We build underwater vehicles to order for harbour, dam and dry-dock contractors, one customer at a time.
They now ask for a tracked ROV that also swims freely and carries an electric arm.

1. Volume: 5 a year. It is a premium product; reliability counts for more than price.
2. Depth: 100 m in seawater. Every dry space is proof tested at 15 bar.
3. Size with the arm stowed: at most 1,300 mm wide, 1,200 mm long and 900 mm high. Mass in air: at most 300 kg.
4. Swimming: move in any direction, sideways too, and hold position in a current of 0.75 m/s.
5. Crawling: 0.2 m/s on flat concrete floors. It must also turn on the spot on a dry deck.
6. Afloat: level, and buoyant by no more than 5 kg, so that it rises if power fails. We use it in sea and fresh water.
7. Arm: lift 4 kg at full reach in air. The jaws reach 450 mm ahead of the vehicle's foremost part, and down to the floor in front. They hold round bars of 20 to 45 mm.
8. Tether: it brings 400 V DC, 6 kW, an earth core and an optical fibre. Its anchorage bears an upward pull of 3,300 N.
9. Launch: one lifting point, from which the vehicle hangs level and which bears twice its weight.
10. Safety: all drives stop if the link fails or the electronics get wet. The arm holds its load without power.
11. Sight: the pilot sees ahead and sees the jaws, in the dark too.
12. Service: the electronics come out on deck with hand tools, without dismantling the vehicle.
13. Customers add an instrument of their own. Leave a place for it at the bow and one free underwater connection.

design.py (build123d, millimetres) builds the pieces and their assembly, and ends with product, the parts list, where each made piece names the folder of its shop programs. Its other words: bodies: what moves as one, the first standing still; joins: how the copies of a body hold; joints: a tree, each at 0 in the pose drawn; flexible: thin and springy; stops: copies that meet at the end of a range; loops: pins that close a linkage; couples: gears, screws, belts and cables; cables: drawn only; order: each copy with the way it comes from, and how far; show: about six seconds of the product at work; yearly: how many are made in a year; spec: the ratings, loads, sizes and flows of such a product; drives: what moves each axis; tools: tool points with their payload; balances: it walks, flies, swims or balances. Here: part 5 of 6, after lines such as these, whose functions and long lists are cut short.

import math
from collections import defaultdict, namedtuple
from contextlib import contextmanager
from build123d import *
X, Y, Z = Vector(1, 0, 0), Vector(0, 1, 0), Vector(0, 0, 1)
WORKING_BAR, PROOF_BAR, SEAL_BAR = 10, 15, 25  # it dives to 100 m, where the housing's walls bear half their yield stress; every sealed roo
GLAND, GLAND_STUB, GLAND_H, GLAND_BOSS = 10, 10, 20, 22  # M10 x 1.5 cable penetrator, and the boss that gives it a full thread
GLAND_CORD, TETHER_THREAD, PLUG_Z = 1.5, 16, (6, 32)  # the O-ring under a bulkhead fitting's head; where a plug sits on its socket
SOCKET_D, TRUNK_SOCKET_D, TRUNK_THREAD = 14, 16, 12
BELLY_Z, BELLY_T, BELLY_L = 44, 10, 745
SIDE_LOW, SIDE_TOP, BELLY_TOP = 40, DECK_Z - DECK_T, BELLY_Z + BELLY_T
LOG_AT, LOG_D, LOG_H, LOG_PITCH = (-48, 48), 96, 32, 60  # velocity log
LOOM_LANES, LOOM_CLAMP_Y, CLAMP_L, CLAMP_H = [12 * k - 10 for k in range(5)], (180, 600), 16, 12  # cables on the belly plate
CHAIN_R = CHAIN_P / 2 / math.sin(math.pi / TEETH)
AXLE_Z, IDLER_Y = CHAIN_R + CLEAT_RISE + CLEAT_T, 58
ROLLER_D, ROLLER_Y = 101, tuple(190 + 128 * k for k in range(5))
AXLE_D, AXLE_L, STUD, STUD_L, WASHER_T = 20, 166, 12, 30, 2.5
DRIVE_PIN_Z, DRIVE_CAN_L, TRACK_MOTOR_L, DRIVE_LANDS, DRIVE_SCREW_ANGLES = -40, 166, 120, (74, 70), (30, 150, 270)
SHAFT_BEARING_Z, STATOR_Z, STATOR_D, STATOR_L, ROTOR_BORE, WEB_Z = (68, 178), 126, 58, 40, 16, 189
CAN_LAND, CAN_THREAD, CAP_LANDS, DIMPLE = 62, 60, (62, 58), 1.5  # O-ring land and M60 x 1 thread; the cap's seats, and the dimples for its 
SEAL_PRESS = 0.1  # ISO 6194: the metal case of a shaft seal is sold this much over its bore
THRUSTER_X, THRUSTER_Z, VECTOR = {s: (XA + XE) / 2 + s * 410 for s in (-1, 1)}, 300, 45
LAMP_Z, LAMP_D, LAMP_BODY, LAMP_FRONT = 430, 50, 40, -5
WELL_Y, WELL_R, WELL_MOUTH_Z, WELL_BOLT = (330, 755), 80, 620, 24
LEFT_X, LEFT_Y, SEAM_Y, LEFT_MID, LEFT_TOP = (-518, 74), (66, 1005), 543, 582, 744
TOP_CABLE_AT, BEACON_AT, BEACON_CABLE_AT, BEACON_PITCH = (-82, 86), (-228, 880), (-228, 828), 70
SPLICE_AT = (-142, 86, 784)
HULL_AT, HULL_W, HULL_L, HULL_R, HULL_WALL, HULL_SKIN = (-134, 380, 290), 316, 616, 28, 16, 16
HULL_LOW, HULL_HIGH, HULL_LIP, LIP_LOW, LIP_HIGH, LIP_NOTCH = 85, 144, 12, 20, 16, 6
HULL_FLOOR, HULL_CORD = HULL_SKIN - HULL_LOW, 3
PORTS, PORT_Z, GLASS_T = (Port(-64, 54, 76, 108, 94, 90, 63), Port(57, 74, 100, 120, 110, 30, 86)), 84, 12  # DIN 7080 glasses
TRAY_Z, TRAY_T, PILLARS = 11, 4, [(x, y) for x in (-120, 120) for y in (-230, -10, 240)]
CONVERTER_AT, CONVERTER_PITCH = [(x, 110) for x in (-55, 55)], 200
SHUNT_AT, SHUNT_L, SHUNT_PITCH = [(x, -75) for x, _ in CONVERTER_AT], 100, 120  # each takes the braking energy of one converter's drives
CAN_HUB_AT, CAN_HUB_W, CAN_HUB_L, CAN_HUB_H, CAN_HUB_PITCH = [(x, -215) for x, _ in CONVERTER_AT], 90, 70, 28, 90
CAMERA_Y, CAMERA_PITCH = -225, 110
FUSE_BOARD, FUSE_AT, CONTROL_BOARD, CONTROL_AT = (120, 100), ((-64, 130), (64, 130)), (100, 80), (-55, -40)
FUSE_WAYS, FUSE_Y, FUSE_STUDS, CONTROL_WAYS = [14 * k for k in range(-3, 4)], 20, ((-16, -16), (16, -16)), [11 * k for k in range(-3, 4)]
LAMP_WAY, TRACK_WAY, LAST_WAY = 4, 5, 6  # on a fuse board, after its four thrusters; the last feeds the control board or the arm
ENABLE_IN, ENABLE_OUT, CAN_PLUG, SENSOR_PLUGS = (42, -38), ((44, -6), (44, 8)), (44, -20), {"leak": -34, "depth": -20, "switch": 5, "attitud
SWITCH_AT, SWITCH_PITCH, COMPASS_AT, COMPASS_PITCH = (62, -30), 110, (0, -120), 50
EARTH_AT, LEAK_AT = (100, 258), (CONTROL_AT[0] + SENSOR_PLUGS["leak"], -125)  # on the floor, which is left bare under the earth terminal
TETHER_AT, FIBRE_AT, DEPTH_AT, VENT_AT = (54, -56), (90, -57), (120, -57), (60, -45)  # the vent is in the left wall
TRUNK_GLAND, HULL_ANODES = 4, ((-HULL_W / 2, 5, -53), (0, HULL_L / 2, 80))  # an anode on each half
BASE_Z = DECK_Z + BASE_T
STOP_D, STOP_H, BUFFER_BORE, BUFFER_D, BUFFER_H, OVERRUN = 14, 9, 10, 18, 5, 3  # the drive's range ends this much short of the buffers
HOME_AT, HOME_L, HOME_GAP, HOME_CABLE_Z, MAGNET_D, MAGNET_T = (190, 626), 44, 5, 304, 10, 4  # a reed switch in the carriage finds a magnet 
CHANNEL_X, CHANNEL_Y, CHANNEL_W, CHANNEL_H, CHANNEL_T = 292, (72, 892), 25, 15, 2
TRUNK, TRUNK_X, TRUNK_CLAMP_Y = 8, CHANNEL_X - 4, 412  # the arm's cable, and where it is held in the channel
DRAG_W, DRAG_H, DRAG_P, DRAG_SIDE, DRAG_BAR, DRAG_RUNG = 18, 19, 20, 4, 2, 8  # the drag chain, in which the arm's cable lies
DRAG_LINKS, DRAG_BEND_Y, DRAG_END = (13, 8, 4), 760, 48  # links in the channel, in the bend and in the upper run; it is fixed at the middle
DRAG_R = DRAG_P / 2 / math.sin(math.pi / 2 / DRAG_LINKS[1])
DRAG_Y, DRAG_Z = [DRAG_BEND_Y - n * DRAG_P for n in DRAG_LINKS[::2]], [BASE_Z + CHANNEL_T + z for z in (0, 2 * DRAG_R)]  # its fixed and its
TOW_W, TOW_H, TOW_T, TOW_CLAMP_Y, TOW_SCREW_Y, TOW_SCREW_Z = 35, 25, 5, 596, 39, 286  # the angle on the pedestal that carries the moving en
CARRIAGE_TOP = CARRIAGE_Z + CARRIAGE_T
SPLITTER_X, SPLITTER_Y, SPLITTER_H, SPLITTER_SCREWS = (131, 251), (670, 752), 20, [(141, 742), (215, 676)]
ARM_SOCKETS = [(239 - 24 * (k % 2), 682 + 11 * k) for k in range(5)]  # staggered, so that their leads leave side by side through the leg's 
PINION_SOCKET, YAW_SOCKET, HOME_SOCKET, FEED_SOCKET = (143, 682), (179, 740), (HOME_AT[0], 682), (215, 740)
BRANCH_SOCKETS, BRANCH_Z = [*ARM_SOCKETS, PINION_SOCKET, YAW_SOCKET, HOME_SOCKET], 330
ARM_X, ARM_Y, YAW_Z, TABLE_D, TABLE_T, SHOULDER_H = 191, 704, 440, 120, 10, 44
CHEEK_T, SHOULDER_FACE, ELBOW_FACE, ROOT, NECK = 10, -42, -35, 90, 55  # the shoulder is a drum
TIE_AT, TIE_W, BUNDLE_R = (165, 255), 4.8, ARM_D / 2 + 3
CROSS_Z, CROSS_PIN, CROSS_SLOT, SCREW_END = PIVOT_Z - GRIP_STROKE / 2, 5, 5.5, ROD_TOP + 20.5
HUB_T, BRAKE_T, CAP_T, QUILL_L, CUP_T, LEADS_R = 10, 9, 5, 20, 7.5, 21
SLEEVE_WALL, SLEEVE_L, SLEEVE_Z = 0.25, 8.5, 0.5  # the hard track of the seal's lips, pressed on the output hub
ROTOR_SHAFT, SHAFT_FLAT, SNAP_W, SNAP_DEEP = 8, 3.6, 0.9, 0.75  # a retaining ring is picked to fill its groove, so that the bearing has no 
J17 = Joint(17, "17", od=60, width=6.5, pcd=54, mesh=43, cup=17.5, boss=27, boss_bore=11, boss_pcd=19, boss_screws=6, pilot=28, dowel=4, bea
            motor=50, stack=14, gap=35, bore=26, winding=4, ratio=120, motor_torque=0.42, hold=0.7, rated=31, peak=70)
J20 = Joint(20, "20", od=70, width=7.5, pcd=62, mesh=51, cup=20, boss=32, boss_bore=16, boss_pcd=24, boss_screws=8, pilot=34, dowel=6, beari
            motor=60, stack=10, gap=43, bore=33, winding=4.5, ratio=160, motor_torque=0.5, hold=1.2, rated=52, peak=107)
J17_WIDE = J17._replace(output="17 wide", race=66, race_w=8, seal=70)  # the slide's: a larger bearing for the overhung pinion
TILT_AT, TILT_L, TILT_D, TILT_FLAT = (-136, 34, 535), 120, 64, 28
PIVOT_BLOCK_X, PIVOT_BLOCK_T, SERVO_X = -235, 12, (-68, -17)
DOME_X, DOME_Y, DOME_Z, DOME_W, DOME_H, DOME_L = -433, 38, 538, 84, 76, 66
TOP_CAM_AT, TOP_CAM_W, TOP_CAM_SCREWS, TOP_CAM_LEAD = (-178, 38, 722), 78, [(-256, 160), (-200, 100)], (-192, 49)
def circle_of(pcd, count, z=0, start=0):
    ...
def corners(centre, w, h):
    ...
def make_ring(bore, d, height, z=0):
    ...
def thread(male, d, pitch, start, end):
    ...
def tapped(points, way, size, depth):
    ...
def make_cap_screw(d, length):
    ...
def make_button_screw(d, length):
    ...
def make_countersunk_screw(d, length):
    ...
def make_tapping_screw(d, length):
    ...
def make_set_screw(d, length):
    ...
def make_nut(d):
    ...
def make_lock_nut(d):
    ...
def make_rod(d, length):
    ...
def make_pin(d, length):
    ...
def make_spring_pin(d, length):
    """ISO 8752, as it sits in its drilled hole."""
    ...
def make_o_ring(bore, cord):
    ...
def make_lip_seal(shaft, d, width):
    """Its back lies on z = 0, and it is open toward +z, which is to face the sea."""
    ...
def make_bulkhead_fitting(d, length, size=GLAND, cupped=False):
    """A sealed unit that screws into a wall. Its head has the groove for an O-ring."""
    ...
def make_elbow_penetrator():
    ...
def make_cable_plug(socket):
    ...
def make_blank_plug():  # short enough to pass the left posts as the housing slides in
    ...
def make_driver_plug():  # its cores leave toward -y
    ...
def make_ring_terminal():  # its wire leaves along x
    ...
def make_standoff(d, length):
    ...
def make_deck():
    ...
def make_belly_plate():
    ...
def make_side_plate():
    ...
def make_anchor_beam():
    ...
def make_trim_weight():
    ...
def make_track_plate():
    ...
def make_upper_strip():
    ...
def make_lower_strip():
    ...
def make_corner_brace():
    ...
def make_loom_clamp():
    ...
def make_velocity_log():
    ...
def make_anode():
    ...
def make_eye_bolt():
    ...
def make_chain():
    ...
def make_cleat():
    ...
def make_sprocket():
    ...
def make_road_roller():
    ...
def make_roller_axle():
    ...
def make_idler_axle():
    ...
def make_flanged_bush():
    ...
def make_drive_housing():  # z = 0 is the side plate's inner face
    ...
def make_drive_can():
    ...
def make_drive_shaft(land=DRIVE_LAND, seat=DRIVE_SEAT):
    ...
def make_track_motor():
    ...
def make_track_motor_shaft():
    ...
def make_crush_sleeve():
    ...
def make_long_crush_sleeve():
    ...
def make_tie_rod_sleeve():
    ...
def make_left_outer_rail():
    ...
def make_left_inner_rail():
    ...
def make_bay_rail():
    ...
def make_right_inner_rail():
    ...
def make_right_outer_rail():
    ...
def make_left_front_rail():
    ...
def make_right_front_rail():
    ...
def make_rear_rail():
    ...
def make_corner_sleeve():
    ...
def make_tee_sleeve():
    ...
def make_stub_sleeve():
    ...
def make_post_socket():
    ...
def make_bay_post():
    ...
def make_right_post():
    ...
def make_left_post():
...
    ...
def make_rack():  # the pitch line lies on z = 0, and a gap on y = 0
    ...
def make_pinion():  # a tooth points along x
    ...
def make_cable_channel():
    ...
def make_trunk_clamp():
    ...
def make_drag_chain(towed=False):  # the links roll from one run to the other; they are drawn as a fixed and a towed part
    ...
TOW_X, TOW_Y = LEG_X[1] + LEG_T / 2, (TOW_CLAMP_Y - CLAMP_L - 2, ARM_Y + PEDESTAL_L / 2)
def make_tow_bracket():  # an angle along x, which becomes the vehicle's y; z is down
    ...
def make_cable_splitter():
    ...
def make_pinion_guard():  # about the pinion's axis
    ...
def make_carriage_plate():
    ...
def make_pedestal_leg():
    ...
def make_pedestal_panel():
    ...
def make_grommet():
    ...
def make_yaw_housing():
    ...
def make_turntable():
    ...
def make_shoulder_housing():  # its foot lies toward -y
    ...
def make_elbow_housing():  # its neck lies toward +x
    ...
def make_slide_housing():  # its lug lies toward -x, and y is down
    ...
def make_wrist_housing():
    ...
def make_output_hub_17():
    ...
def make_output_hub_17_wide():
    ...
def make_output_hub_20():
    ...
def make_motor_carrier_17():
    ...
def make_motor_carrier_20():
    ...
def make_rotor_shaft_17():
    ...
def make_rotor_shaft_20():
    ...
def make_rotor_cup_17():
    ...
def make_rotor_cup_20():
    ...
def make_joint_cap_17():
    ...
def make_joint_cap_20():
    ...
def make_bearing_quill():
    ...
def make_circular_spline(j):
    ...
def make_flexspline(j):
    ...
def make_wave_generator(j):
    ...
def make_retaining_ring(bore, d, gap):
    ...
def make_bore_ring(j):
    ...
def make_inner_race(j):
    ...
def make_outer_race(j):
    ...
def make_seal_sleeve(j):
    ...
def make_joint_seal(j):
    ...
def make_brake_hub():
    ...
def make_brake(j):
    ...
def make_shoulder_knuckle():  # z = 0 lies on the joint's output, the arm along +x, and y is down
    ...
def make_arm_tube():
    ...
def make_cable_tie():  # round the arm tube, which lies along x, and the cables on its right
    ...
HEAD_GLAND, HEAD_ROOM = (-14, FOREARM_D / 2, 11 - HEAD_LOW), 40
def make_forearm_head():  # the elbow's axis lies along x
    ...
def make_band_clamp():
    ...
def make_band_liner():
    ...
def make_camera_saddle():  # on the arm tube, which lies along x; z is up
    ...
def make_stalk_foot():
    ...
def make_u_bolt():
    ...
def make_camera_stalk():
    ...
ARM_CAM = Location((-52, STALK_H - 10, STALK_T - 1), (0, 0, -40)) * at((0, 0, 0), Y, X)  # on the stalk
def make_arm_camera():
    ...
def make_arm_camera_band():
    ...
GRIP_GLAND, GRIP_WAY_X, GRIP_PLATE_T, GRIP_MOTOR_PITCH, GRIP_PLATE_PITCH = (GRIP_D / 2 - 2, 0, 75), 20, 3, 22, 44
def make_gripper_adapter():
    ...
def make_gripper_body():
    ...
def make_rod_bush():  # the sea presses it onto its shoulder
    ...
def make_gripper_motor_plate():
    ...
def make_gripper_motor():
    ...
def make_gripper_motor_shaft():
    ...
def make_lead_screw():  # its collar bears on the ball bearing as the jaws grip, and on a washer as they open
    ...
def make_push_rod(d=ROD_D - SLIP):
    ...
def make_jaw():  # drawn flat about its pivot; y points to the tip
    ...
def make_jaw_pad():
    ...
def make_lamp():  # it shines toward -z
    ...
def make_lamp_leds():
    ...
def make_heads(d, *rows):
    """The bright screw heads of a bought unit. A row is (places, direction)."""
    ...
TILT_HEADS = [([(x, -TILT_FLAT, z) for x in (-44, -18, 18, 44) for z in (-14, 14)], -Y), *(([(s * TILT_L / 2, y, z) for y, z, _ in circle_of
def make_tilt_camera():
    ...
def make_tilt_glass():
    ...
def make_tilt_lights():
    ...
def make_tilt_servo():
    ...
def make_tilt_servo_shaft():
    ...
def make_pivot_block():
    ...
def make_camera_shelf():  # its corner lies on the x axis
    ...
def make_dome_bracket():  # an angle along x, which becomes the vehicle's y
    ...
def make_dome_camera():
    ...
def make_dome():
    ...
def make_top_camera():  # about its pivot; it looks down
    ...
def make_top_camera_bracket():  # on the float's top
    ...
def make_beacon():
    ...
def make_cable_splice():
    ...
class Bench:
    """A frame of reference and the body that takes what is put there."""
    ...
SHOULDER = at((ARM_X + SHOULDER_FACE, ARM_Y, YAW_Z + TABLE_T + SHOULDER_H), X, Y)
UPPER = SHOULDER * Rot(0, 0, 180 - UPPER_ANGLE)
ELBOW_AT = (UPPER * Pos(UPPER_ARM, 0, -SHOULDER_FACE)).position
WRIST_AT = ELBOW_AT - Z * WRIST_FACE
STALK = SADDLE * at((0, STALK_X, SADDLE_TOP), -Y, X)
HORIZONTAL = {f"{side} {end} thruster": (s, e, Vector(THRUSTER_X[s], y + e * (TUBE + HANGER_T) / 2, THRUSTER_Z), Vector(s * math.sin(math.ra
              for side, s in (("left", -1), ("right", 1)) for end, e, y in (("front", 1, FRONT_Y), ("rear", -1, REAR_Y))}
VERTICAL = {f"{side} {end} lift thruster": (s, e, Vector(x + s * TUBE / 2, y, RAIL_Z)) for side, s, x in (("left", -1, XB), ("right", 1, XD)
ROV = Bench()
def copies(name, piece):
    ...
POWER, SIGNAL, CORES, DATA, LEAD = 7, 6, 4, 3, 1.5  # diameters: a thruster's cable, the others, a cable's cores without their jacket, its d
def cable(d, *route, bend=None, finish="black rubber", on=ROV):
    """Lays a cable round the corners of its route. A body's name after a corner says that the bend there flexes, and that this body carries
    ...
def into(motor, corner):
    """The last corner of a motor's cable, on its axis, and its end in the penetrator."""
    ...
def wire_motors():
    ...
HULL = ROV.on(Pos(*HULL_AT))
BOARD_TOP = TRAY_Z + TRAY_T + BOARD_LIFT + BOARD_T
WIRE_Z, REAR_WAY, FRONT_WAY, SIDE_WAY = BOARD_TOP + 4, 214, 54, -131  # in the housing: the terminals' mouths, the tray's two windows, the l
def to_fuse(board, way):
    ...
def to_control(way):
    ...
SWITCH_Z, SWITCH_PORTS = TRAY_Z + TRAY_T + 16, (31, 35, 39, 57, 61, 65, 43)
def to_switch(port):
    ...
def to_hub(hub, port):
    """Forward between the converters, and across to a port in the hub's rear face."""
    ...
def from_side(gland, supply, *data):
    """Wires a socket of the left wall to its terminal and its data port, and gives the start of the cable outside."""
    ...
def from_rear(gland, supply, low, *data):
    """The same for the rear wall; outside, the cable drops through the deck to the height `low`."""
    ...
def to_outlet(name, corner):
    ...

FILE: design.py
def wire_housing():
    stud_z, tether, fibre, depth, stub = BOARD_TOP + 10, TETHER_AT, FIBRE_AT, DEPTH_AT, HULL_L / 2 - GLAND_STUB
    cable(3, (tether[0], stub, tether[1] - 4), (tether[0], EARTH_AT[1], HULL_FLOOR + 2.45), (EARTH_AT[0] - 17.8, EARTH_AT[1], HULL_FLOOR + 2.45), finish="green-yellow rubber", on=HULL)
    for (x, y), (_, shunt_y), (board_x, board_y), plug in zip(CONVERTER_AT, SHUNT_AT, FUSE_AT, ENABLE_OUT):
        cable(5, (tether[0], stub, tether[1]), (tether[0], 270, tether[1]), (x + 20, 240, -50), (x + 20, y + 90, -50), finish="orange rubber", on=HULL)
        for (u, v), colour in zip(FUSE_STUDS, ("red", "black")):
            cable(6, (board_x + u, FRONT_WAY - 8, HULL_FLOOR + 60), (board_x + u, FRONT_WAY - 8, stud_z), (board_x + u, board_y + v, stud_z), finish=f"{colour} rubber", on=HULL)
            cable(CORES, (x + u, y - 90, -45), (x + u, shunt_y + SHUNT_L / 2, -45), finish=f"{colour} rubber", on=HULL)  # the shunt regulator lies across the converter's output
        start, end = Vector(*CONTROL_AT, WIRE_Z) + Vector(plug), Vector(board_x, board_y, WIRE_Z) + Vector(ENABLE_IN)
        cable(3, start, start + Z * 34, end + Z * 34, end, finish="blue rubber", on=HULL)
    left, right = (Vector(*centre, stud_z + 3) + Vector(FUSE_STUDS[1]) for centre in FUSE_AT)
    cable(6, left, left + Z * 30, right + Z * 30, right, on=HULL)  # this strap gives both converters one 0 V, for the enable line
    (x, y, _), roof = Vector(CONTROL_AT) + Vector(CAN_PLUG), HULL_FLOOR + CAN_HUB_H
    left, right = (Vector(*centre, roof) for centre in CAN_HUB_AT)
    cable(DATA, (x, y, WIRE_Z), (x, y, 44), (x, -96, 44), (-108, -96, 44), (-108, -130, 44), (-108, -130, -14), (left.X - 20, left.Y, -14), left - X * 20, finish="blue rubber", on=HULL)
    cable(DATA, left + X * 20, left + (20, 0, 20), right + (-20, 0, 20), right - X * 20, finish="blue rubber", on=HULL)
    switch = Vector(*SWITCH_AT, SWITCH_Z)
    cable(2, (fibre[0], stub, fibre[1]), (fibre[0], 270, fibre[1]), (fibre[0], 225, 3), (fibre[0], FRONT_WAY, 3), (fibre[0], FRONT_WAY, switch.Z), (fibre[0], switch.Y + 45, switch.Z), finish="yellow rubber", on=HULL)
    front, (leak_x, depth_x, switch_x, attitude_x) = CONTROL_AT[1] - CONTROL_BOARD[1] / 2 + 6, (CONTROL_AT[0] + x for x in SENSOR_PLUGS.values())
    cable(3, (depth[0], stub, depth[1]), (depth[0], 275, depth[1]), (depth[0] - 20, 230, -3), (depth_x, 0, -3), (depth_x, -125, -3), (depth_x, -125, 50), (depth_x, front, 50), (depth_x, front, WIRE_Z), on=HULL)
    cable(2, (*LEAK_AT, HULL_FLOOR + 5), (*LEAK_AT, 50), (leak_x, front, 50), (leak_x, front, WIRE_Z), on=HULL)
    cable(3, (COMPASS_AT[0] - 8, COMPASS_AT[1], TRAY_Z + TRAY_T + 22), (COMPASS_AT[0] - 8, COMPASS_AT[1], 58), (attitude_x, front, 58), (attitude_x, front, WIRE_Z), on=HULL)
    cable(3, (switch_x, front, WIRE_Z), (switch_x, front, 66), (switch.X - 20, switch.Y - 20, 66), (switch.X - 20, switch.Y - 20, switch.Z + 12), finish="blue rubber", on=HULL)
    for k, port in enumerate(PORTS):
        cable(CORES, (port.x, CAMERA_Y + 60, PORT_Z), (port.x, CAMERA_Y + 95, PORT_Z), (switch.X + 20 * k, switch.Y - 30, PORT_Z), (switch.X + 20 * k, switch.Y - 30, switch.Z + 12), finish="blue rubber", on=HULL)
    x, y, z = to_fuse(0, LAST_WAY)[-1]
    inlet = CONTROL_AT[0] - CONTROL_BOARD[0] / 2 + 2
    cable(CORES, (x, y, z), (x, y + 24, z), (x, y + 24, 70), (inlet - 24, CONTROL_AT[1], 70), (inlet - 24, CONTROL_AT[1], z), (inlet, CONTROL_AT[1], z), on=HULL)

def wire_left():
    over, loop = HULL_AT[2] + HULL_HIGH + 12, PIVOT_BLOCK_X - 20  # between the housing and the frame; beside the tilting camera
    dome, lamp, tilt = from_side(0, to_control(0), to_switch(0)), from_side(1, to_fuse(0, LAMP_WAY), to_hub(0, LAMP_WAY)[2:]), from_side(2, to_control(1), to_switch(1))
    cable(5, dome[0], (-344, *dome[1][1:]), (-344, 110, 440), (DOME_X + DOME_W / 2, 134, 480), (DOME_X + DOME_W / 2, 134, DOME_Z), (DOME_X + DOME_W / 2, DOME_Y + DOME_L + 8, DOME_Z))
    cable(SIGNAL, *lamp, (*lamp[1][:2], LAMP_Z), (THRUSTER_X[-1], lamp[1][1], LAMP_Z), (THRUSTER_X[-1], LAMP_FRONT + 86, LAMP_Z))
    cable(5, *tilt, (*tilt[1][:2], over), (-300, tilt[1][1], over), (loop, 78, over), (loop, 78, 500), (loop, *TILT_AT[1:]), "camera head", (PIVOT_BLOCK_X, *TILT_AT[1:]))  # in through the pivot
    for gland, way, end in ((3, 0, "front"), (6, 3, "rear")):
        cable(POWER, *from_side(gland, to_fuse(0, way), to_hub(0, way)[2:]), *to_outlet(f"left {end} thruster", 80), bend=40)
    for gland, way, end in ((4, 1, "front"), (5, 2, "rear")):
        cable(POWER, *from_side(gland, to_fuse(0, way), to_hub(0, way)[2:]), *to_outlet(f"left {end} lift thruster", 37.5))
    from_side(8, to_control(6), to_switch(6))  # the customer's socket, which has no cable outside yet
    beacon = from_side(7, to_control(2), to_switch(2))
    cable(5, *beacon, (*beacon[1][:2], over), (*BEACON_CABLE_AT, over), (*BEACON_CABLE_AT, LEFT_TOP + 18), (BEACON_AT[0], BEACON_AT[1] - 34, LEFT_TOP + 18))


RISER_X, LYING = 325, BELLY_TOP + POWER / 2  # the deck's windows on the right; a cable that lies on the belly plate


def loom(lane):
    """Through the two clamps on the belly plate."""
    return (LOOM_LANES[lane], LOOM_CLAMP_Y[1] + 50, LYING), (LOOM_LANES[lane], LOOM_CLAMP_Y[0] - 40, LYING)


def wire_right():
    for gland, board, side in ((5, 0, "left"), (6, 1, "right")):
        cable(POWER, *from_rear(gland, to_fuse(board, TRACK_WAY), AXLE_Z, to_hub(board, TRACK_WAY)), into(f"{side} track", 0)[1])
    for gland, end, y, low in ((1, "front", WELL_Y[0], 135), (2, "rear", WELL_Y[1], 160)):
        cable(POWER, *from_rear(gland, to_fuse(1, gland), low, to_hub(1, gland)), (RISER_X, y, low), (RISER_X, y, 290), *to_outlet(f"right {end} lift thruster", 60))
    cable(POWER, *from_rear(3, to_fuse(1, 3), 148, to_hub(1, 3)), (RISER_X, 800, 148), (RISER_X, 800, 245), (400, 705, 250), *to_outlet("right rear thruster", 90))
    cable(POWER, *from_rear(0, to_fuse(1, 0), 125, to_hub(1, 0)), *loom(4), (150, 40, LYING + 2), (RISER_X, 120, LYING + 2), (RISER_X, 120, 228), (400, 260, 250), *to_outlet("right front thruster", 90), bend=32)
    cable(SIGNAL, *from_rear(10, to_fuse(1, LAMP_WAY), 85, to_hub(1, LAMP_WAY)), *loom(3), (80, 52, 90), (268, 52, 199), (345, 62, 199), (308, 105, 250), (308, 125, LAMP_Z), (THRUSTER_X[1], 135, LAMP_Z),
          (THRUSTER_X[1], LAMP_FRONT + 86, LAMP_Z), bend=45)  # its loop lies clear of the tow bracket at the end of the travel
    cable(SIGNAL, *from_rear(7, to_control(3), 110, to_switch(3)), *loom(0), (-30, 95, 110), (*LOG_AT, 110), (*LOG_AT, BELLY_Z + 18))
    servo = (SERVO_X[1] - 8, TILT_AT[1])
    cable(SIGNAL, *from_rear(8, to_control(4), 120, to_hub(0, LAST_WAY)), *loom(2), (180, 61, 120), (180, 61, 222), (104, 57, 262), (36, 58, 440), (30, 52, 580), (*servo, 580), (*servo, TILT_AT[2] + 23))
    cable(SIGNAL, *from_rear(9, to_control(5), 140, to_switch(4)), *loom(1), (166, 61, 140), (166, 61, 212), (96, 66, 256), (26, 66, 450), (16, 72, 520), (*TOP_CABLE_AT, 548), (*TOP_CABLE_AT, SPLICE_AT[2]), (TOP_CAM_LEAD[0] + 8, *SPLICE_AT[1:]),
          (*TOP_CAM_LEAD, SPLICE_AT[2] - 8), (*TOP_CAM_LEAD, TOP_CAM_AT[2] + 16))


def wire_arm():
    top, side = CARRIAGE_TOP + SPLITTER_H + PLUG_Z[1], 284
    carriage, tube_axis, lying = ROV.on(body="carriage"), Bench(UPPER * Pos(0, 0, -SHOULDER_FACE)), BASE_Z + CHANNEL_T + TRUNK / 2

    def branch(k):
        """Up, and out over the drag chain."""
        x, y = ARM_SOCKETS[k]
        return (x, y, top), (x, y, BRANCH_Z), (side + 4 * (4 - k), y, BRANCH_Z)

    def up_the_arm(k, angle):
        """A slack loop behind the shoulder, which lets it yaw and lift, and then through the two ties."""
        y, z = (BUNDLE_R * f(math.radians(angle)) for f in (math.sin, math.cos))
        return (*branch(k), (side + 4 * (4 - k), ARM_Y + 85 + 9 * k, BRANCH_Z + 6 * (4 - k)), (side - 2 * k, ARM_Y + 85 + 9 * k, 430), "upper arm", (268, ARM_Y - 30, 452 + 8 * k),
                tube_axis.point((TIE_AT[0] - 30, y, z)), tube_axis.point((TIE_AT[1] + 20, y, z)))

    (low, high), tip, towed = (z + DRAG_H / 2 for z in DRAG_Z), DRAG_BEND_Y + DRAG_R, DRAG_Z[1] + TRUNK / 2
    ahead, behind, over = TOW_Y[0] - 36, TOW_Y[1] + 40, towed + 66  # from the clamp on the carriage it loops back over the other leads and goes in behind the pedestal
    cable(TRUNK, *from_rear(TRUNK_GLAND, to_fuse(1, LAST_WAY), 148, to_switch(5), to_hub(1, LAST_WAY)), (RISER_X, 296, 148), (RISER_X, 296, 245), (TRUNK_X, 335, 240), (TRUNK_X, TRUNK_CLAMP_Y - 40, lying), (TRUNK_X, TRUNK_CLAMP_Y + 24, lying),
          (CHANNEL_X, DRAG_Y[0] - DRAG_END + 10, low), (CHANNEL_X, tip, low), (CHANNEL_X, tip, high), (CHANNEL_X, DRAG_BEND_Y - 2, high), "carriage", (CHANNEL_X, DRAG_Y[1] - DRAG_END + 10, high), (CHANNEL_X, TOW_CLAMP_Y + 20, towed),
          (CHANNEL_X, ahead, towed), (CHANNEL_X, ahead, over), (CHANNEL_X - 14, behind, over), (FEED_SOCKET[0], behind, over), (FEED_SOCKET[0], behind, top + 28), (*FEED_SOCKET, top + 28), (*FEED_SOCKET, top), bend=DRAG_R)
    corner, outlet = to_outlet("shoulder yaw", 36)
    cable(SIGNAL, (*YAW_SOCKET, top), (*YAW_SOCKET, outlet[2]), (corner[0], YAW_SOCKET[1] + 4, outlet[2]), corner, outlet, on=carriage)  # with slack to pull its plug
    cable(SIGNAL, (*PINION_SOCKET, top), (*PINION_SOCKET, top + 20), (100, PINION_SOCKET[1], top + 20), *to_outlet("pinion", 60), bend=19, on=carriage)
    cable(CORES, (*HOME_AT, BASE_Z + HOME_GAP + HOME_L + 6), (*HOME_AT, HOME_CABLE_Z), (*HOME_SOCKET, HOME_CABLE_Z), (*HOME_SOCKET, top), on=carriage)
    cable(SIGNAL, *branch(4), (side, ARM_Y + 135, BRANCH_Z), (side + 6, ARM_Y + 135, 440), "turret", *into("upper arm", side + 6 - SHOULDER.position.X), bend=18, on=carriage)
    cable(SIGNAL, *up_the_arm(3, -16), *to_outlet("elbow", 35), on=carriage)
    gland = ELBOW_AT + Vector(HEAD_GLAND)
    cable(5, *up_the_arm(0, 16), (230, 395, 490), (226, 420, 335), "forearm", (gland.X, 420, 335), (gland.X, 385, gland.Z), gland + Y * GLAND_H, on=carriage)  # slack for the elbow's whole range
    gland = WRIST_AT + Vector(GRIP_GLAND[0], 0, -GRIP_GLAND[2])
    cable(5, *up_the_arm(1, 5.5), (244, 385, 505), (256, 500, 390), (260, 470, 262), "hand", (268, 350, 250), (270, gland.Y, gland.Z), gland + X * GLAND_H, on=carriage)  # and for the wrist's
    camera = Bench(STALK * ARM_CAM)
    cable(SIGNAL, *up_the_arm(2, -5.5), (246, 365, 520), "forearm", (234, 345, 250), (230, 258, 250), (218, 250, 420), (204, 246, 610), "upper arm", (194, 290, 755), camera.point((0, 0, 72)), camera.point((0, 0, 54)), on=carriage)


wire_motors()
wire_housing()
wire_left()
wire_right()
wire_arm()


if __name__ == "__main__":
    assembly = Compound(children=[
        *copies("Belly plate", make_belly_plate()),  # Belly plate
        *copies("Side plate", make_side_plate()),  # Side plate
        *copies("Cap screw M5x20", make_cap_screw(5, 20)),  # Cap screw M5x20
        *copies("Loom clamp", make_loom_clamp()),  # Loom clamp
        *copies("Cap screw M4x20", make_cap_screw(4, 20)),  # Cap screw M4x20
        *copies("Velocity log", make_velocity_log()),  # Velocity log
        *copies("Cap screw M5x16", make_cap_screw(5, 16)),  # Cap screw M5x16
        *copies("Keel float", make_keel_float()),  # Keel float
        *copies("Washer 6x18", make_ring(6.4, 18, 1.6)),  # Washer 6x18
        *copies("Cap screw M6x30", make_cap_screw(6, 30)),  # Cap screw M6x30
        *copies("Anode", make_anode()),  # Anode
        *copies("Cap screw M6x25", make_cap_screw(6, 25)),  # Cap screw M6x25
        *copies("Drive housing", make_drive_housing()),  # Drive housing
        *copies("Drive shaft", make_drive_shaft()),  # Drive shaft
        *copies("Bearing 6005 inner ring", make_ring(25, 32, 12)),  # Bearing 6005 inner ring
        *copies("Bearing 6005 outer ring", make_ring(32.1, 47, 12)),  # Bearing 6005 outer ring
        *copies("Track motor", make_track_motor()),  # Track motor
        *copies("Track motor shaft", make_track_motor_shaft()),  # Track motor shaft
        *copies("Spring pin 6x30", make_spring_pin(6, 30)),  # Spring pin 6x30
        *copies("Cap screw M4x16", make_cap_screw(4, 16)),  # Cap screw M4x16
        *copies("Drive seal", make_lip_seal(25, 40 + SEAL_PRESS, 7)),  # Drive seal
        *copies("O-ring 67x2", make_o_ring(67, 2)),  # O-ring 67x2
        *copies("Driver plug", make_driver_plug()),  # Driver plug
        *copies("Drive can", make_drive_can()),  # Drive can
        *copies("O-ring 11x1.5", make_o_ring(11, 1.5)),  # O-ring 11x1.5
        *copies("Penetrator", make_bulkhead_fitting(14, GLAND_H)),  # Penetrator
        *copies("Sprocket", make_sprocket()),  # Sprocket
        *copies("Spring pin 8x40", make_spring_pin(8, 40)),  # Spring pin 8x40
        *copies("Idler axle", make_idler_axle()),  # Idler axle
        *copies("Roller axle", make_roller_axle()),  # Roller axle
        *copies("Washer M12", make_ring(13, 24, WASHER_T)),  # Washer M12
        *copies("Lock nut M12", make_lock_nut(12)),  # Lock nut M12
        *copies("Flanged bush", make_flanged_bush()),  # Flanged bush
        *copies("Road roller", make_road_roller()),  # Road roller
        *copies("Track plate", make_track_plate()),  # Track plate
        *copies("Cap screw M5x70", make_cap_screw(5, 70)),  # Cap screw M5x70
        *copies("Chain", make_chain()),  # Chain
        *copies("Cleat", make_cleat()),  # Cleat
        *copies("Corner brace", make_corner_brace()),  # Corner brace
        *copies("Cap screw M5x12", make_cap_screw(5, 12)),  # Cap screw M5x12
        *copies("Lower strip", make_lower_strip()),  # Lower strip
        *copies("Anchor beam", make_anchor_beam()),  # Anchor beam
        *copies("Deck", make_deck()),  # Deck
        *copies("Upper strip", make_upper_strip()),  # Upper strip
        *copies("Button screw M5x20", make_button_screw(5, 20)),  # Button screw M5x20
        *copies("Lock nut M5", make_lock_nut(5)),  # Lock nut M5
        *copies("Eye bolt", make_eye_bolt()),  # Eye bolt
        *copies("Post foot", make_post_foot()),  # Post foot
        *copies("Bay post", make_bay_post()),  # Bay post
        *copies("Right post", make_right_post()),  # Right post
        *copies("Left post", make_left_post()),  # Left post
        *copies("Cap screw M6x12", make_cap_screw(6, 12)),  # Cap screw M6x12
        *copies("Crush sleeve", make_crush_sleeve()),  # Crush sleeve
        *copies("Front low rail", make_front_low_rail()),  # Front low rail
        *copies("End plate", make_end_plate()),  # End plate
        *copies("Rear low rail", make_rear_low_rail()),  # Rear low rail
        *copies("Button screw M6x40", make_button_screw(6, 40)),  # Button screw M6x40
        *copies("Lock nut M6", make_lock_nut(6)),  # Lock nut M6
        *copies("Slide base", make_slide_base()),  # Slide base
        *copies("Home magnet", make_pin(MAGNET_D - 0.2, MAGNET_T)),  # Home magnet
        *copies("Rack", make_rack()),  # Rack
        *copies("Countersunk screw M4x14", make_countersunk_screw(4, 14)),  # Countersunk screw M4x14
        *copies("Guide rail", make_guide_rail()),  # Guide rail
        *copies("Cable channel", make_cable_channel()),  # Cable channel
        *copies("Button screw M5x16", make_button_screw(5, 16)),  # Button screw M5x16
        *copies("Trunk clamp", make_trunk_clamp()),  # Trunk clamp
        *copies("Carriage plate", make_carriage_plate()),  # Carriage plate
        *copies("Guide block", make_guide_block()),  # Guide block
        *copies("Cap screw M4x10", make_cap_screw(4, 10)),  # Cap screw M4x10
        *copies("Cap screw M4x12", make_cap_screw(4, 12)),  # Cap screw M4x12
        *copies("Cable splitter", make_cable_splitter()),  # Cable splitter
        *copies("Pedestal leg", make_pedestal_leg()),  # Pedestal leg
        *copies("Tow bracket", make_tow_bracket()),  # Tow bracket
        *copies("Drag chain", make_drag_chain()),  # Drag chain
        *copies("Towed drag chain", make_drag_chain(towed=True)),  # Towed drag chain
        *copies("Countersunk screw M3x10", make_countersunk_screw(3, 10)),  # Countersunk screw M3x10
        *copies("Home switch", make_home_switch()),  # Home switch
        *copies("Nut M8", make_nut(8)),  # Nut M8
        *copies("Rail buffer", make_ring(BUFFER_BORE, BUFFER_D, BUFFER_H)),  # Rail buffer
        *copies("Rail stop", make_rail_stop()),  # Rail stop
        *copies("Cap screw M4x30", make_cap_screw(4, 30)),  # Cap screw M4x30
        *copies("Slide housing", make_slide_housing()),  # Slide housing
        *copies("Output hub 17 wide", make_output_hub_17_wide()),  # Output hub 17 wide
        *copies("Seal sleeve 17", make_seal_sleeve(J17)),  # Seal sleeve 17
        *copies("Crossed roller 17 wide inner ring", make_inner_race(J17_WIDE)),  # Crossed roller 17 wide inner ring
        *copies("Crossed roller 17 wide outer ring", make_outer_race(J17_WIDE)),  # Crossed roller 17 wide outer ring
        *copies("Bore ring 17 wide", make_bore_ring(J17_WIDE)),  # Bore ring 17 wide
        *copies("Joint seal 17 wide", make_joint_seal(J17_WIDE)),  # Joint seal 17 wide
        *copies("Spring pin 5x30", make_spring_pin(5, 30)),  # Spring pin 5x30
        *copies("Output hub 17", make_output_hub_17()),  # Output hub 17
        *copies("Crossed roller 17 inner ring", make_inner_race(J17)),  # Crossed roller 17 inner ring
        *copies("Crossed roller 17 outer ring", make_outer_race(J17)),  # Crossed roller 17 outer ring
        *copies("Retaining ring 17", make_retaining_ring(J17.bearing - 2 * SNAP_DEEP, J17.bearing + 4.5, 4)),  # Retaining ring 17
        *copies("Bore ring 17", make_bore_ring(J17)),  # Bore ring 17
        *copies("Joint seal 17", make_joint_seal(J17)),  # Joint seal 17
        *copies("Flexspline 17", make_flexspline(J17)),  # Flexspline 17
        *copies("Cap screw M5x14", make_cap_screw(5, 14)),  # Cap screw M5x14
        *copies("Pin 4x12", make_pin(4, 12)),  # Pin 4x12
        *copies("Pin 6x12", make_pin(6, 12)),  # Pin 6x12
        *copies("Pin 6x16", make_pin(6, 16)),  # Pin 6x16
        *copies("Encoder rod 17", make_pin(2.97, J17.back - 3.5)),  # Encoder rod 17
        *copies("Circular spline 17", make_circular_spline(J17)),  # Circular spline 17
        *copies("Cap screw M3x12", make_cap_screw(3, 12)),  # Cap screw M3x12
        *copies("Motor carrier 17", make_motor_carrier_17()),  # Motor carrier 17
        *copies("Spring pin 3.5x12", make_spring_pin(3.5, 12)),  # Spring pin 3.5x12
        *copies("Bearing quill", make_bearing_quill()),  # Bearing quill
        *copies("Bearing 688 inner ring", make_ring(8, 10.6, 5)),  # Bearing 688 inner ring
        *copies("Bearing 688 outer ring", make_ring(10.7, 16, 5)),  # Bearing 688 outer ring
        *copies("Joint stator 17", make_stator(J17.motor, J17.gap, J17.stack, J17.winding, 18)),  # Joint stator 17
        *copies("Rotor shaft 17", make_rotor_shaft_17()),  # Rotor shaft 17
        *copies("Rotor cup 17", make_rotor_cup_17()),  # Rotor cup 17
        *copies("Set screw M3x6", make_set_screw(3, 6)),  # Set screw M3x6
        *copies("Joint rotor 17", make_rotor(J17.bore, J17.gap - 1.2, J17.stack, 20)),  # Joint rotor 17
        *copies("Brake hub 17", make_brake_hub()),  # Brake hub 17
        *copies("Set screw M3x3", make_set_screw(3, 3)),  # Set screw M3x3
        *copies("Wave generator 17", make_wave_generator(J17)),  # Wave generator 17
        *copies("Set screw M3x4", make_set_screw(3, 4)),  # Set screw M3x4
        *copies("Brake 17", make_brake(J17)),  # Brake 17
        *copies("Encoder magnet", make_pin(4, 2)),  # Encoder magnet
        *copies("Joint driver", make_driver(46, 2, 2.5, 2)),  # Joint driver
        *copies("Cap screw M2.5x8", make_cap_screw(2.5, 8)),  # Cap screw M2.5x8
        *copies("Joint cap 17", make_joint_cap_17()),  # Joint cap 17
        *copies("O-ring 59x2", make_o_ring(59, 2)),  # O-ring 59x2
        *copies("Button screw M3x10", make_button_screw(3, 10)),  # Button screw M3x10
        *copies("Pinion", make_pinion()),  # Pinion
        *copies("Pinion guard", make_pinion_guard()),  # Pinion guard
        *copies("Yaw housing", make_yaw_housing()),  # Yaw housing
        *copies("Output hub 20", make_output_hub_20()),  # Output hub 20
        *copies("Seal sleeve 20", make_seal_sleeve(J20)),  # Seal sleeve 20
        *copies("Crossed roller 20 inner ring", make_inner_race(J20)),  # Crossed roller 20 inner ring
        *copies("Crossed roller 20 outer ring", make_outer_race(J20)),  # Crossed roller 20 outer ring
        *copies("Retaining ring 20", make_retaining_ring(J20.bearing - 2 * SNAP_DEEP, J20.bearing + 4.5, 4)),  # Retaining ring 20
        *copies("Bore ring 20", make_bore_ring(J20)),  # Bore ring 20
        *copies("Joint seal 20", make_joint_seal(J20)),  # Joint seal 20
        *copies("Flexspline 20", make_flexspline(J20)),  # Flexspline 20
        *copies("Encoder rod 20", make_pin(2.97, J20.back - 3.5)),  # Encoder rod 20
        *copies("Circular spline 20", make_circular_spline(J20)),  # Circular spline 20
        *copies("Motor carrier 20", make_motor_carrier_20()),  # Motor carrier 20
        *copies("Joint stator 20", make_stator(J20.motor, J20.gap, J20.stack, J20.winding, 18)),  # Joint stator 20
        *copies("Rotor shaft 20", make_rotor_shaft_20()),  # Rotor shaft 20
        *copies("Rotor cup 20", make_rotor_cup_20()),  # Rotor cup 20
        *copies("Joint rotor 20", make_rotor(J20.bore, J20.gap - 1.2, J20.stack, 20)),  # Joint rotor 20
        *copies("Brake hub 20", make_brake_hub()),  # Brake hub 20
        *copies("Wave generator 20", make_wave_generator(J20)),  # Wave generator 20
        *copies("Brake 20", make_brake(J20)),  # Brake 20
        *copies("Joint cap 20", make_joint_cap_20()),  # Joint cap 20
        *copies("O-ring 69x2", make_o_ring(69, 2)),  # O-ring 69x2
        *copies("Cap screw M6x20", make_cap_screw(6, 20)),  # Cap screw M6x20
        *copies("Pedestal panel", make_pedestal_panel()),  # Pedestal panel
        *copies("Grommet", make_grommet()),  # Grommet
        *copies("Button screw M4x10", make_button_screw(4, 10)),  # Button screw M4x10
        *copies("Turntable", make_turntable()),  # Turntable
        *copies("Shoulder housing", make_shoulder_housing()),  # Shoulder housing
        *copies("Countersunk screw M5x14", make_countersunk_screw(5, 14)),  # Countersunk screw M5x14
        *copies("Shoulder knuckle", make_shoulder_knuckle()),  # Shoulder knuckle
        *copies("Arm tube", make_arm_tube()),  # Arm tube
        *copies("Elbow housing", make_elbow_housing()),  # Elbow housing
        *copies("Button screw M5x12", make_button_screw(5, 12)),  # Button screw M5x12
        *copies("Camera saddle", make_camera_saddle()),  # Camera saddle
        *copies("Stalk foot", make_stalk_foot()),  # Stalk foot
        *copies("Camera stalk", make_camera_stalk()),  # Camera stalk
        *copies("Arm camera", make_arm_camera()),  # Arm camera
        *copies("Arm camera band", make_arm_camera_band()),  # Arm camera band
        *copies("Cap screw M4x8", make_cap_screw(4, 8)),  # Cap screw M4x8
        *copies("U-bolt", make_u_bolt()),  # U-bolt
        *copies("Lock nut M4", make_lock_nut(4)),  # Lock nut M4
        *copies("Cable tie", make_cable_tie()),  # Cable tie
        *copies("Forearm head", make_forearm_head()),  # Forearm head
        *copies("Wrist housing", make_wrist_housing()),  # Wrist housing
        *copies("O-ring 61x2", make_o_ring(61, 2)),  # O-ring 61x2
        *copies("Band clamp", make_band_clamp()),  # Band clamp
        *copies("Band clamp liner", make_band_liner()),  # Band clamp liner
        *copies("O-ring 44x2", make_o_ring(44, 2)),  # O-ring 44x2
        *copies("Gripper adapter", make_gripper_adapter()),  # Gripper adapter
        *copies("O-ring 55x2", make_o_ring(55, 2)),  # O-ring 55x2
        *copies("Gripper body", make_gripper_body()),  # Gripper body
        *copies("Rod bush", make_rod_bush()),  # Rod bush
        *copies("O-ring 17x2", make_o_ring(17, 2)),  # O-ring 17x2
        *copies("O-ring 12x2", make_o_ring(12, 2)),  # O-ring 12x2
        *copies("Push rod", make_push_rod()),  # Push rod
        *copies("Jaw", make_jaw()),  # Jaw
        *copies("Jaw pad", make_jaw_pad()),  # Jaw pad
        *copies("Pin 5x40", make_pin(CROSS_PIN, 40)),  # Pin 5x40
        *copies("Gripper motor", make_gripper_motor()),  # Gripper motor
        *copies("Gripper motor shaft", make_gripper_motor_shaft()),  # Gripper motor shaft
        *copies("Gripper motor plate", make_gripper_motor_plate()),  # Gripper motor plate
        *copies("Cap screw M3x8", make_cap_screw(3, 8)),  # Cap screw M3x8
        *copies("Thrust washer", make_ring(5.3, 10, 1)),  # Thrust washer
        *copies("Lead screw", make_lead_screw()),  # Lead screw
        *copies("Set screw M3x5", make_set_screw(3, 5)),  # Set screw M3x5
        *copies("Bearing 6801 inner ring", make_ring(12, 14.9, 5)),  # Bearing 6801 inner ring
        *copies("Bearing 6801 outer ring", make_ring(15, 21, 5)),  # Bearing 6801 outer ring
        *copies("Rear rail", make_rear_rail()),  # Rear rail
        *copies("Corner sleeve", make_corner_sleeve()),  # Corner sleeve
        *copies("Tee sleeve", make_tee_sleeve()),  # Tee sleeve
        *copies("Stub sleeve", make_stub_sleeve()),  # Stub sleeve
        *copies("Left outer rail", make_left_outer_rail()),  # Left outer rail
        *copies("Left inner rail", make_left_inner_rail()),  # Left inner rail
        *copies("Bay rail", make_bay_rail()),  # Bay rail
        *copies("Right inner rail", make_right_inner_rail()),  # Right inner rail
        *copies("Right outer rail", make_right_outer_rail()),  # Right outer rail
        *copies("Post socket", make_post_socket()),  # Post socket
        *copies("Left front rail", make_left_front_rail()),  # Left front rail
        *copies("Right front rail", make_right_front_rail()),  # Right front rail
        *copies("Long crush sleeve", make_long_crush_sleeve()),  # Long crush sleeve
        *copies("Tie rod sleeve", make_tie_rod_sleeve()),  # Tie rod sleeve
        *copies("Lifting plate", make_lifting_plate()),  # Lifting plate
        *copies("Lifting lug", make_lifting_lug()),  # Lifting lug
        *copies("Recess cover", make_recess_cover()),  # Recess cover
        *copies("Tube cap", make_tube_cap()),  # Tube cap
        *copies("Button screw M6x35", make_button_screw(6, 35)),  # Button screw M6x35
        *copies("Shackle", make_shackle()),  # Shackle
        *copies("Shackle pin", make_shackle_pin()),  # Shackle pin
        *copies("Thruster nose", make_thruster_nose()),  # Thruster nose
        *copies("Propeller shaft", make_propeller_shaft()),  # Propeller shaft
        *copies("Thruster rotor", make_rotor(ROTOR_BORE, 35, STATOR_L, 10)),  # Thruster rotor
        *copies("Bearing 6000 inner ring", make_ring(10, 15.1, 8)),  # Bearing 6000 inner ring
        *copies("Bearing 6000 outer ring", make_ring(15.2, 26, 8)),  # Bearing 6000 outer ring
        *copies("Propeller seal", make_lip_seal(10, 22 + SEAL_PRESS, 7)),  # Propeller seal
        *copies("Thruster can", make_thruster_can()),  # Thruster can
        *copies("Thruster stator", make_stator(STATOR_D, 36, STATOR_L, 6, 12)),  # Thruster stator
        *copies("Thruster driver", make_driver(48, 5, 3, 3)),  # Thruster driver
        *copies("Thruster cap", make_thruster_cap()),  # Thruster cap
        *copies("Elbow penetrator", make_elbow_penetrator()),  # Elbow penetrator
        *copies("Spring pin 3x20", make_spring_pin(3, 20)),  # Spring pin 3x20
        *copies("Duct", make_duct()),  # Duct
        *copies("Button screw M4x16", make_button_screw(4, 16)),  # Button screw M4x16
        *copies("Left propeller", make_left_propeller()),  # Left propeller
        *copies("Bullet nut", make_bullet_nut()),  # Bullet nut
        *copies("Thruster hanger", make_thruster_hanger()),  # Thruster hanger
        *copies("Tapping screw 4.8x22", make_tapping_screw(4.8, 22)),  # Tapping screw 4.8x22
        *copies("Right propeller", make_right_propeller()),  # Right propeller
        *copies("Thruster plate", make_thruster_plate()),  # Thruster plate
        *copies("Button screw M6x60", make_button_screw(6, 60)),  # Button screw M6x60
        *copies("Camera shelf", make_camera_shelf()),  # Camera shelf
        *copies("Tilt servo", make_tilt_servo()),  # Tilt servo
        *copies("Tilt servo shaft", make_tilt_servo_shaft()),  # Tilt servo shaft
        *copies("Countersunk screw M4x12", make_countersunk_screw(4, 12)),  # Countersunk screw M4x12
        *copies("Tilt camera", make_tilt_camera()),  # Tilt camera
        *copies("Tilt camera glass", make_tilt_glass()),  # Tilt camera glass
        *copies("Tilt camera lights", make_tilt_lights()),  # Tilt camera lights
        *copies("Tilt camera screw heads", make_heads(5, *TILT_HEADS)),  # Tilt camera screw heads
        *copies("Set screw M4x10", make_set_screw(4, 10)),  # Set screw M4x10
        *copies("Pivot block", make_pivot_block()),  # Pivot block
        *copies("Dome bracket", make_dome_bracket()),  # Dome bracket
        *copies("Dome camera", make_dome_camera()),  # Dome camera
        *copies("Dome", make_dome()),  # Dome
        *copies("Dome camera screw heads", make_heads(6, ([(x, 0, z) for x, z in corners((0, 0), 71, 60)], -Y))),  # Dome camera screw heads
        *copies("Lamp", make_lamp()),  # Lamp
        *copies("Lamp LEDs", make_lamp_leds()),  # Lamp LEDs
        *copies("Lamp glass", make_ring(0, 30, 2, 1)),  # Lamp glass
        *copies("Lamp screw heads", make_heads(5, (circle_of(41, 6), -Z))),  # Lamp screw heads
        *copies("Set screw M5x12", make_set_screw(5, 12)),  # Set screw M5x12
        *copies("Lower front float", make_lower_front_float()),  # Lower front float
        *copies("Left front float", make_left_front_float()),  # Left front float
        *copies("Wear plate", make_wear_plate()),  # Wear plate
        *copies("Tapping screw 6.3x38", make_tapping_screw(6.3, 38)),  # Tapping screw 6.3x38
        *copies("Lower rear float", make_lower_rear_float()),  # Lower rear float
        *copies("Left rear float", make_left_rear_float()),  # Left rear float
        *copies("Right lower float", make_right_lower_float()),  # Right lower float
        *copies("Right front float", make_right_front_float()),  # Right front float
        *copies("Right rear float", make_right_rear_float()),  # Right rear float
        *copies("Side float", make_side_float()),  # Side float
        *copies("Tie rod M8x255", make_rod(8, 255)),  # Tie rod M8x255
        *copies("Washer 8x24", make_ring(8.4, 24, 2)),  # Washer 8x24
        *copies("Lock nut M8", make_lock_nut(8)),  # Lock nut M8
        *copies("Tie rod M8x265", make_rod(8, 265)),  # Tie rod M8x265
        *copies("Tie rod M8x495", make_rod(8, 495)),  # Tie rod M8x495
        *copies("Washer 8x40", make_ring(8.4, 40, 3)),  # Washer 8x40
        *copies("Nose float", make_nose_float()),  # Nose float
        *copies("Washer 6x28", make_ring(6.6, 28, 2)),  # Washer 6x28
        *copies("Tapping screw 6.3x200", make_tapping_screw(6.3, 200)),  # Tapping screw 6.3x200
        *copies("Top camera bracket", make_top_camera_bracket()),  # Top camera bracket
        *copies("Top camera", make_top_camera()),  # Top camera
        *copies("Cable splice", make_cable_splice()),  # Cable splice
        *copies("Beacon", make_beacon()),  # Beacon

        *copies("Lower hull", make_lower_hull()),  # Lower hull
        *copies("Hull shoe", make_hull_shoe()),  # Hull shoe
        *copies("Cap screw M6x16", make_cap_screw(6, 16)),  # Cap screw M6x16
        *copies("Bulkhead socket", make_bulkhead_fitting(SOCKET_D, 16)),  # Bulkhead socket
        *copies("O-ring 13x1.5", make_o_ring(13, 1.5)),  # O-ring 13x1.5
        *copies("Trunk socket", make_bulkhead_fitting(TRUNK_SOCKET_D, 16, TRUNK_THREAD)),  # Trunk socket
        *copies("Vent plug", make_bulkhead_fitting(14, 14, cupped=True)),  # Vent plug
        *copies("O-ring 17x1.5", make_o_ring(17, 1.5)),  # O-ring 17x1.5
        *copies("Tether connector", make_bulkhead_fitting(22, 44, TETHER_THREAD, True)),  # Tether connector
        *copies("Fibre connector", make_bulkhead_fitting(15, 34, cupped=True)),  # Fibre connector
        *copies("Depth sensor", make_bulkhead_fitting(16, 22, cupped=True)),  # Depth sensor
        *copies("Earth terminal", make_ring_terminal()),  # Earth terminal
        *copies("Cap screw M5x8", make_cap_screw(5, 8)),  # Cap screw M5x8
        *copies("Leak probe", make_leak_probe()),  # Leak probe
        *copies("Converter", make_eared_box(100, 180, 60, CONVERTER_PITCH, 5)),  # Converter
        *copies("Shunt regulator", make_eared_box(50, SHUNT_L, 40, SHUNT_PITCH, 5)),  # Shunt regulator
        *copies("CAN hub", make_eared_box(CAN_HUB_W, CAN_HUB_L, CAN_HUB_H, CAN_HUB_PITCH, 5)),  # CAN hub
        *copies("Cap screw M5x10", make_cap_screw(5, 10)),  # Cap screw M5x10
        *copies("Standoff M5x80", make_standoff(5, 80)),  # Standoff M5x80
        *copies("Electronics tray", make_electronics_tray()),  # Electronics tray
        *copies("Standoff M3x8", make_standoff(3, 8)),  # Standoff M3x8
        *copies("Fuse board", make_fuse_board()),  # Fuse board
        *copies("Control board", make_control_board()),  # Control board
        *copies("Fibre switch", make_eared_box(70, 90, 28, SWITCH_PITCH, 4)),  # Fibre switch
        *copies("Attitude sensor", make_eared_box(36, 34, 22, COMPASS_PITCH, 4)),  # Attitude sensor
        *copies("Laser scanner", make_block_camera(46)),  # Laser scanner
        *copies("Main camera", make_block_camera(62)),  # Main camera
        *copies("Cap screw M3x6", make_cap_screw(3, 6)),  # Cap screw M3x6
        *copies("Hull seal", make_hull_seal()),  # Hull seal
        *copies("Upper hull", make_upper_hull()),  # Upper hull
        *copies("Cap screw M5x25", make_cap_screw(5, 25)),  # Cap screw M5x25
        *copies("O-ring 56x2", make_o_ring(56, 2)),  # O-ring 56x2
        *copies("Small window", make_ring(0, PORTS[0].glass, GLASS_T)),  # Small window
        *copies("Small window gasket", make_window_gasket(PORTS[0])),  # Small window gasket
        *copies("Small window cushion", make_window_cushion(PORTS[0])),  # Small window cushion
        *copies("Small window ring", make_small_window_ring()),  # Small window ring
        *copies("O-ring 76x2", make_o_ring(76, 2)),  # O-ring 76x2
        *copies("Large window", make_ring(0, PORTS[1].glass, GLASS_T)),  # Large window
        *copies("Large window gasket", make_window_gasket(PORTS[1])),  # Large window gasket
        *copies("Large window cushion", make_window_cushion(PORTS[1])),  # Large window cushion
        *copies("Large window ring", make_large_window_ring()),  # Large window ring
        *copies("Cable plug", make_cable_plug(SOCKET_D)),  # Cable plug
        *copies("Trunk plug", make_cable_plug(TRUNK_SOCKET_D)),  # Trunk plug
        *copies("Blank plug", make_blank_plug()),  # Blank plug
        *copies("Trim weight", make_trim_weight()),  # Trim weight
    ])

ALU, TUBING, STEEL, FOAM = "aluminium 6061-T6", "aluminium 6063-T6", "stainless steel 316", "foam"
ORANGE, YELLOW, RED, SATIN, POLISHED = "#ee5a1c paint", "#f0da28 paint", "#d8323c paint", "stainless steel", "polished stainless steel"
BLACK, DARK, HARD, BRIGHT = "#16171b anodised aluminium", "#303138 anodised aluminium", "#58544f anodised aluminium", "aluminium"
CHAIN = "roller chain 10B-1, stainless, 120 pitches, with ISO 606 K1 attachments, 10.3 high, on every outer link"
TRACK_MOTOR = "brushless planetary gear motor 52 mm with driver, 48 V 200 W, 81 to 1, 30 N m, Hall sensors, keyed socket, shaft cross-drilled"
THRUSTER_MOTOR = "frameless brushless motor 58 x 40, 48 V 500 W, 1.8 N m"
GRIPPER_MOTOR = "brushless planetary gear motor 28 mm with driver, 48 V, 120 rpm, 0.4 N m"
HOSE_CLIP = "worm drive hose clip 60 to 80, A4, with rubber liner"
LAMP, DOME_CAMERA = "underwater LED lamp 48 V 30 W, with a driver that is switched and dimmed by CAN, starts dark and turns down when hot", "underwater dome camera, 24 V 4 W"
TILT_CAMERA, TILT_SERVO = "underwater camera with two LED lights, 24 V 12 W", "underwater servo 24 V, 3 N m, with worm gear"
STANDARDS = {"Cap screw": "ISO4762", "Button screw": "ISO7380", "Countersunk screw": "ISO10642", "Set screw": "ISO4026", "Tapping screw": "TAPPING", "Nut": "ISO4032", "Lock nut": "ISO10511", "Pin": "ISO2338", "Tie rod": "ROD", "O-ring": "ORING"}
HIGH_TENSILE = ("Cap screw M5x14", "Cap screw M3x12")  # class 12.9, in the dry: they carry the reducers' torque


def made(name, material, finish, *threads):
    return {"folder": name.lower().replace(" ", "_"), "material": material, "finish": finish, **({"threads": list(threads)} if threads else {})}


def bought(name, material, finish, grams, *threads):
    return {"bought": name, "material": material, "finish": finish, "grams": grams, **({"threads": list(threads)} if threads else {})}


def standard(name):
    kind, size = name.rsplit(" ", 1)
    metal = {"material": "alloy steel, class 12.9", "finish": "black steel"} if name in HIGH_TENSILE else {"material": STEEL, "finish": SATIN}
    return {"bought": f"{STANDARDS[kind]} {size}", **({"material": "rubber NBR"} if kind == "O-ring" else metal)}


def can_thread(male, z):
    return thread(male, CAN_THREAD, 1, (0, 0, z + 8 + male), (0, 0, z + 17 - male))


def joint_motor(j):
    return f"frameless torque motor {j.motor} x {j.stack}, bore {j.bore}, {j.motor_torque} N m, {3 * j.motor_torque:.2g} N m peak, Hall sensors, 48 V"


def spring_brake(j):
    return f"thin spring-applied brake {j.hold} N m, 24 V, bore {ROTOR_SHAFT}, {j.motor + 2} x {BRAKE_T}, with flange"


def reducer(j):
    return f"strain wave reducer, high torque cup component set {j.size} with Oldham hub, {j.ratio} to 1, {j.rated} N m"


def crossed_roller(j):
    return f"crossed roller bearing {j.bearing} x {j.race} x {j.race_w}"


def split_ring(seat, d):
    return {**bought(f"split retaining ring without lugs, for a {seat} of {d}, picked to fill a groove of {SNAP_W}", "stainless spring steel 301", "steel", 3), "flexible": True}


def shaft_seal(shaft, d, grams):
    return bought(f"twin-lip rotary shaft seal with a dirt lip, carbon-filled ptfe in a stainless case, {SEAL_BAR} bar, 40 bar m/s, {shaft} x {d} x 7", "ptfe", "black plastic", grams)


def seal_sleeve(j, grams):
    return bought(f"thin-wall shaft sleeve {j.track - 2 * SLEEVE_WALL} x {j.track} x {SLEEVE_L}, stainless, hard-coated and plunge-ground", STEEL, POLISHED, grams)


def spring_pin(d, length, grams):
    return bought(f"slotted spring pin ISO 8752 {d} x {length}, heavy duty, stainless", "stainless spring steel 301", SATIN, grams)


def running(turns, tracks=0):
    rollers = {f"{side} roller {k}": round(tracks * 2 * CHAIN_R / ROLLER_D) for side in ("left", "right") for k in range(1, len(ROLLER_Y) + 1)}
    return {**{name: 360 * turns for name in (*HORIZONTAL, *VERTICAL)}, "left track": tracks, "right track": tracks, **rollers}


product = {
    "name": "Tracked ROV with eight thrusters and a sliding arm",
    "yearly": 5,
    "pieces": {
        "Left front float": made("Left front float", FOAM, ORANGE),
        "Left rear float": made("Left rear float", FOAM, ORANGE),
        "Lower front float": made("Lower front float", FOAM, ORANGE),
        "Lower rear float": made("Lower rear float", FOAM, ORANGE),
        "Right lower float": made("Right lower float", FOAM, ORANGE),
        "Right front float": made("Right front float", FOAM, ORANGE),
        "Right rear float": made("Right rear float", FOAM, ORANGE),
        "Nose float": made("Nose float", FOAM, ORANGE),
        "Keel float": made("Keel float", FOAM, ORANGE),
        "Side float": made("Side float", FOAM, ORANGE),
        "Deck": made("Deck", ALU, BLACK),
        "Belly plate": made("Belly plate", ALU, BLACK),
        "Side plate": made("Side plate", ALU, BLACK),
        "Anchor beam": made("Anchor beam", ALU, BLACK),
        "Slide base": made("Slide base", ALU, BLACK),
        "Carriage plate": made("Carriage plate", ALU, BLACK),
        "Pedestal leg": made("Pedestal leg", ALU, BLACK),
        "Pedestal panel": made("Pedestal panel", ALU, BLACK),
        "Yaw housing": made("Yaw housing", ALU, BLACK),
        "Slide housing": made("Slide housing", ALU, BLACK),
        "Thruster hanger": made("Thruster hanger", ALU, BLACK),
        "Thruster plate": made("Thruster plate", ALU, BLACK),
        "Rail stop": made("Rail stop", ALU, BLACK),
        "Track plate": made("Track plate", ALU, BRIGHT),
        "Electronics tray": made("Electronics tray", ALU, BRIGHT),
        "Gripper motor plate": made("Gripper motor plate", ALU, BRIGHT),
        "Camera saddle": made("Camera saddle", ALU, BRIGHT),
        "Camera stalk": made("Camera stalk", ALU, BRIGHT),
        "Pivot block": made("Pivot block", ALU, BRIGHT),
        "Motor carrier 17": made("Motor carrier 17", ALU, BRIGHT),
        "Motor carrier 20": made("Motor carrier 20", ALU, BRIGHT),
        "Rotor cup 17": made("Rotor cup 17", ALU, BRIGHT),
        "Rotor cup 20": made("Rotor cup 20", ALU, BRIGHT),
        "Cable channel": made("Cable channel", TUBING, BLACK),
        "Tow bracket": made("Tow bracket", TUBING, BLACK),
        "Camera shelf": made("Camera shelf", TUBING, BLACK),
        "Dome bracket": made("Dome bracket", TUBING, BLACK),
        "Upper strip": made("Upper strip", TUBING, YELLOW),
        "Lower strip": made("Lower strip", TUBING, YELLOW),
        "Corner brace": made("Corner brace", TUBING, YELLOW),
        "Left outer rail": made("Left outer rail", TUBING, YELLOW),
        "Left inner rail": made("Left inner rail", TUBING, YELLOW),
        "Bay rail": made("Bay rail", TUBING, YELLOW),
        "Right inner rail": made("Right inner rail", TUBING, YELLOW),
        "Right outer rail": made("Right outer rail", TUBING, YELLOW),
        "Left front rail": made("Left front rail", TUBING, YELLOW),
        "Right front rail": made("Right front rail", TUBING, YELLOW),
        "Rear rail": made("Rear rail", TUBING, YELLOW),
        "Corner sleeve": made("Corner sleeve", TUBING, YELLOW),
        "Tee sleeve": made("Tee sleeve", TUBING, YELLOW),
        "Stub sleeve": made("Stub sleeve", TUBING, YELLOW),
        "Post socket": made("Post socket", TUBING, YELLOW),
        "Bay post": made("Bay post", TUBING, YELLOW),
        "Right post": made("Right post", TUBING, YELLOW),
        "Left post": made("Left post", TUBING, YELLOW),
        "Front low rail": made("Front low rail", TUBING, YELLOW),
        "Rear low rail": made("Rear low rail", TUBING, YELLOW),
        "End plate": made("End plate", ALU, YELLOW),
        "Post foot": made("Post foot", ALU, YELLOW),
        "Lower hull": made("Lower hull", ALU, HARD),
        "Upper hull": made("Upper hull", ALU, HARD),
        "Hull shoe": made("Hull shoe", ALU, HARD),
        "Small window ring": made("Small window ring", ALU, HARD),
        "Large window ring": made("Large window ring", ALU, HARD),
        "Sprocket": made("Sprocket", ALU, HARD),
        "Turntable": made("Turntable", ALU, HARD),
        "Shoulder housing": made("Shoulder housing", ALU, HARD),
        "Joint cap 20": made("Joint cap 20", ALU, HARD, *tapped([(0, 0, J20.gland)], -Z, GLAND, GLAND_STUB)),
        "Joint cap 17": made("Joint cap 17", ALU, DARK, *tapped([(0, 0, J17.gland)], -Z, GLAND, GLAND_STUB)),
        "Shoulder knuckle": made("Shoulder knuckle", ALU, DARK),
        "Arm tube": made("Arm tube", ALU, DARK),
        "Elbow housing": made("Elbow housing", ALU, DARK),
        "Forearm head": made("Forearm head", ALU, DARK),
        "Wrist housing": made("Wrist housing", ALU, DARK),
        "Output hub 17": made("Output hub 17", ALU, DARK),
        "Output hub 20": made("Output hub 20", ALU, DARK),
        "Gripper adapter": made("Gripper adapter", ALU, DARK),
        "Gripper body": made("Gripper body", ALU, DARK),
        "Drive housing": made("Drive housing", ALU, BLACK),
        "Drive can": made("Drive can", ALU, BLACK, *tapped([(0, 0, DRIVE_CAN_L)], -Z, GLAND, GLAND_STUB)),
        "Cleat": made("Cleat", STEEL, SATIN),
        "Crush sleeve": made("Crush sleeve", STEEL, SATIN),
        "Long crush sleeve": made("Long crush sleeve", STEEL, SATIN),
        "Tie rod sleeve": made("Tie rod sleeve", STEEL, SATIN),
        "Wear plate": made("Wear plate", STEEL, SATIN),
        "Drive shaft": made("Drive shaft", STEEL, "chrome"),
        "Rack": made("Rack", STEEL, SATIN),
        "Bearing quill": made("Bearing quill", STEEL, SATIN),
        "Rotor shaft 17": made("Rotor shaft 17", STEEL, SATIN),
        "Rotor shaft 20": made("Rotor shaft 20", STEEL, SATIN),
        "Lifting lug": made("Lifting lug", STEEL, "#17181b paint"),
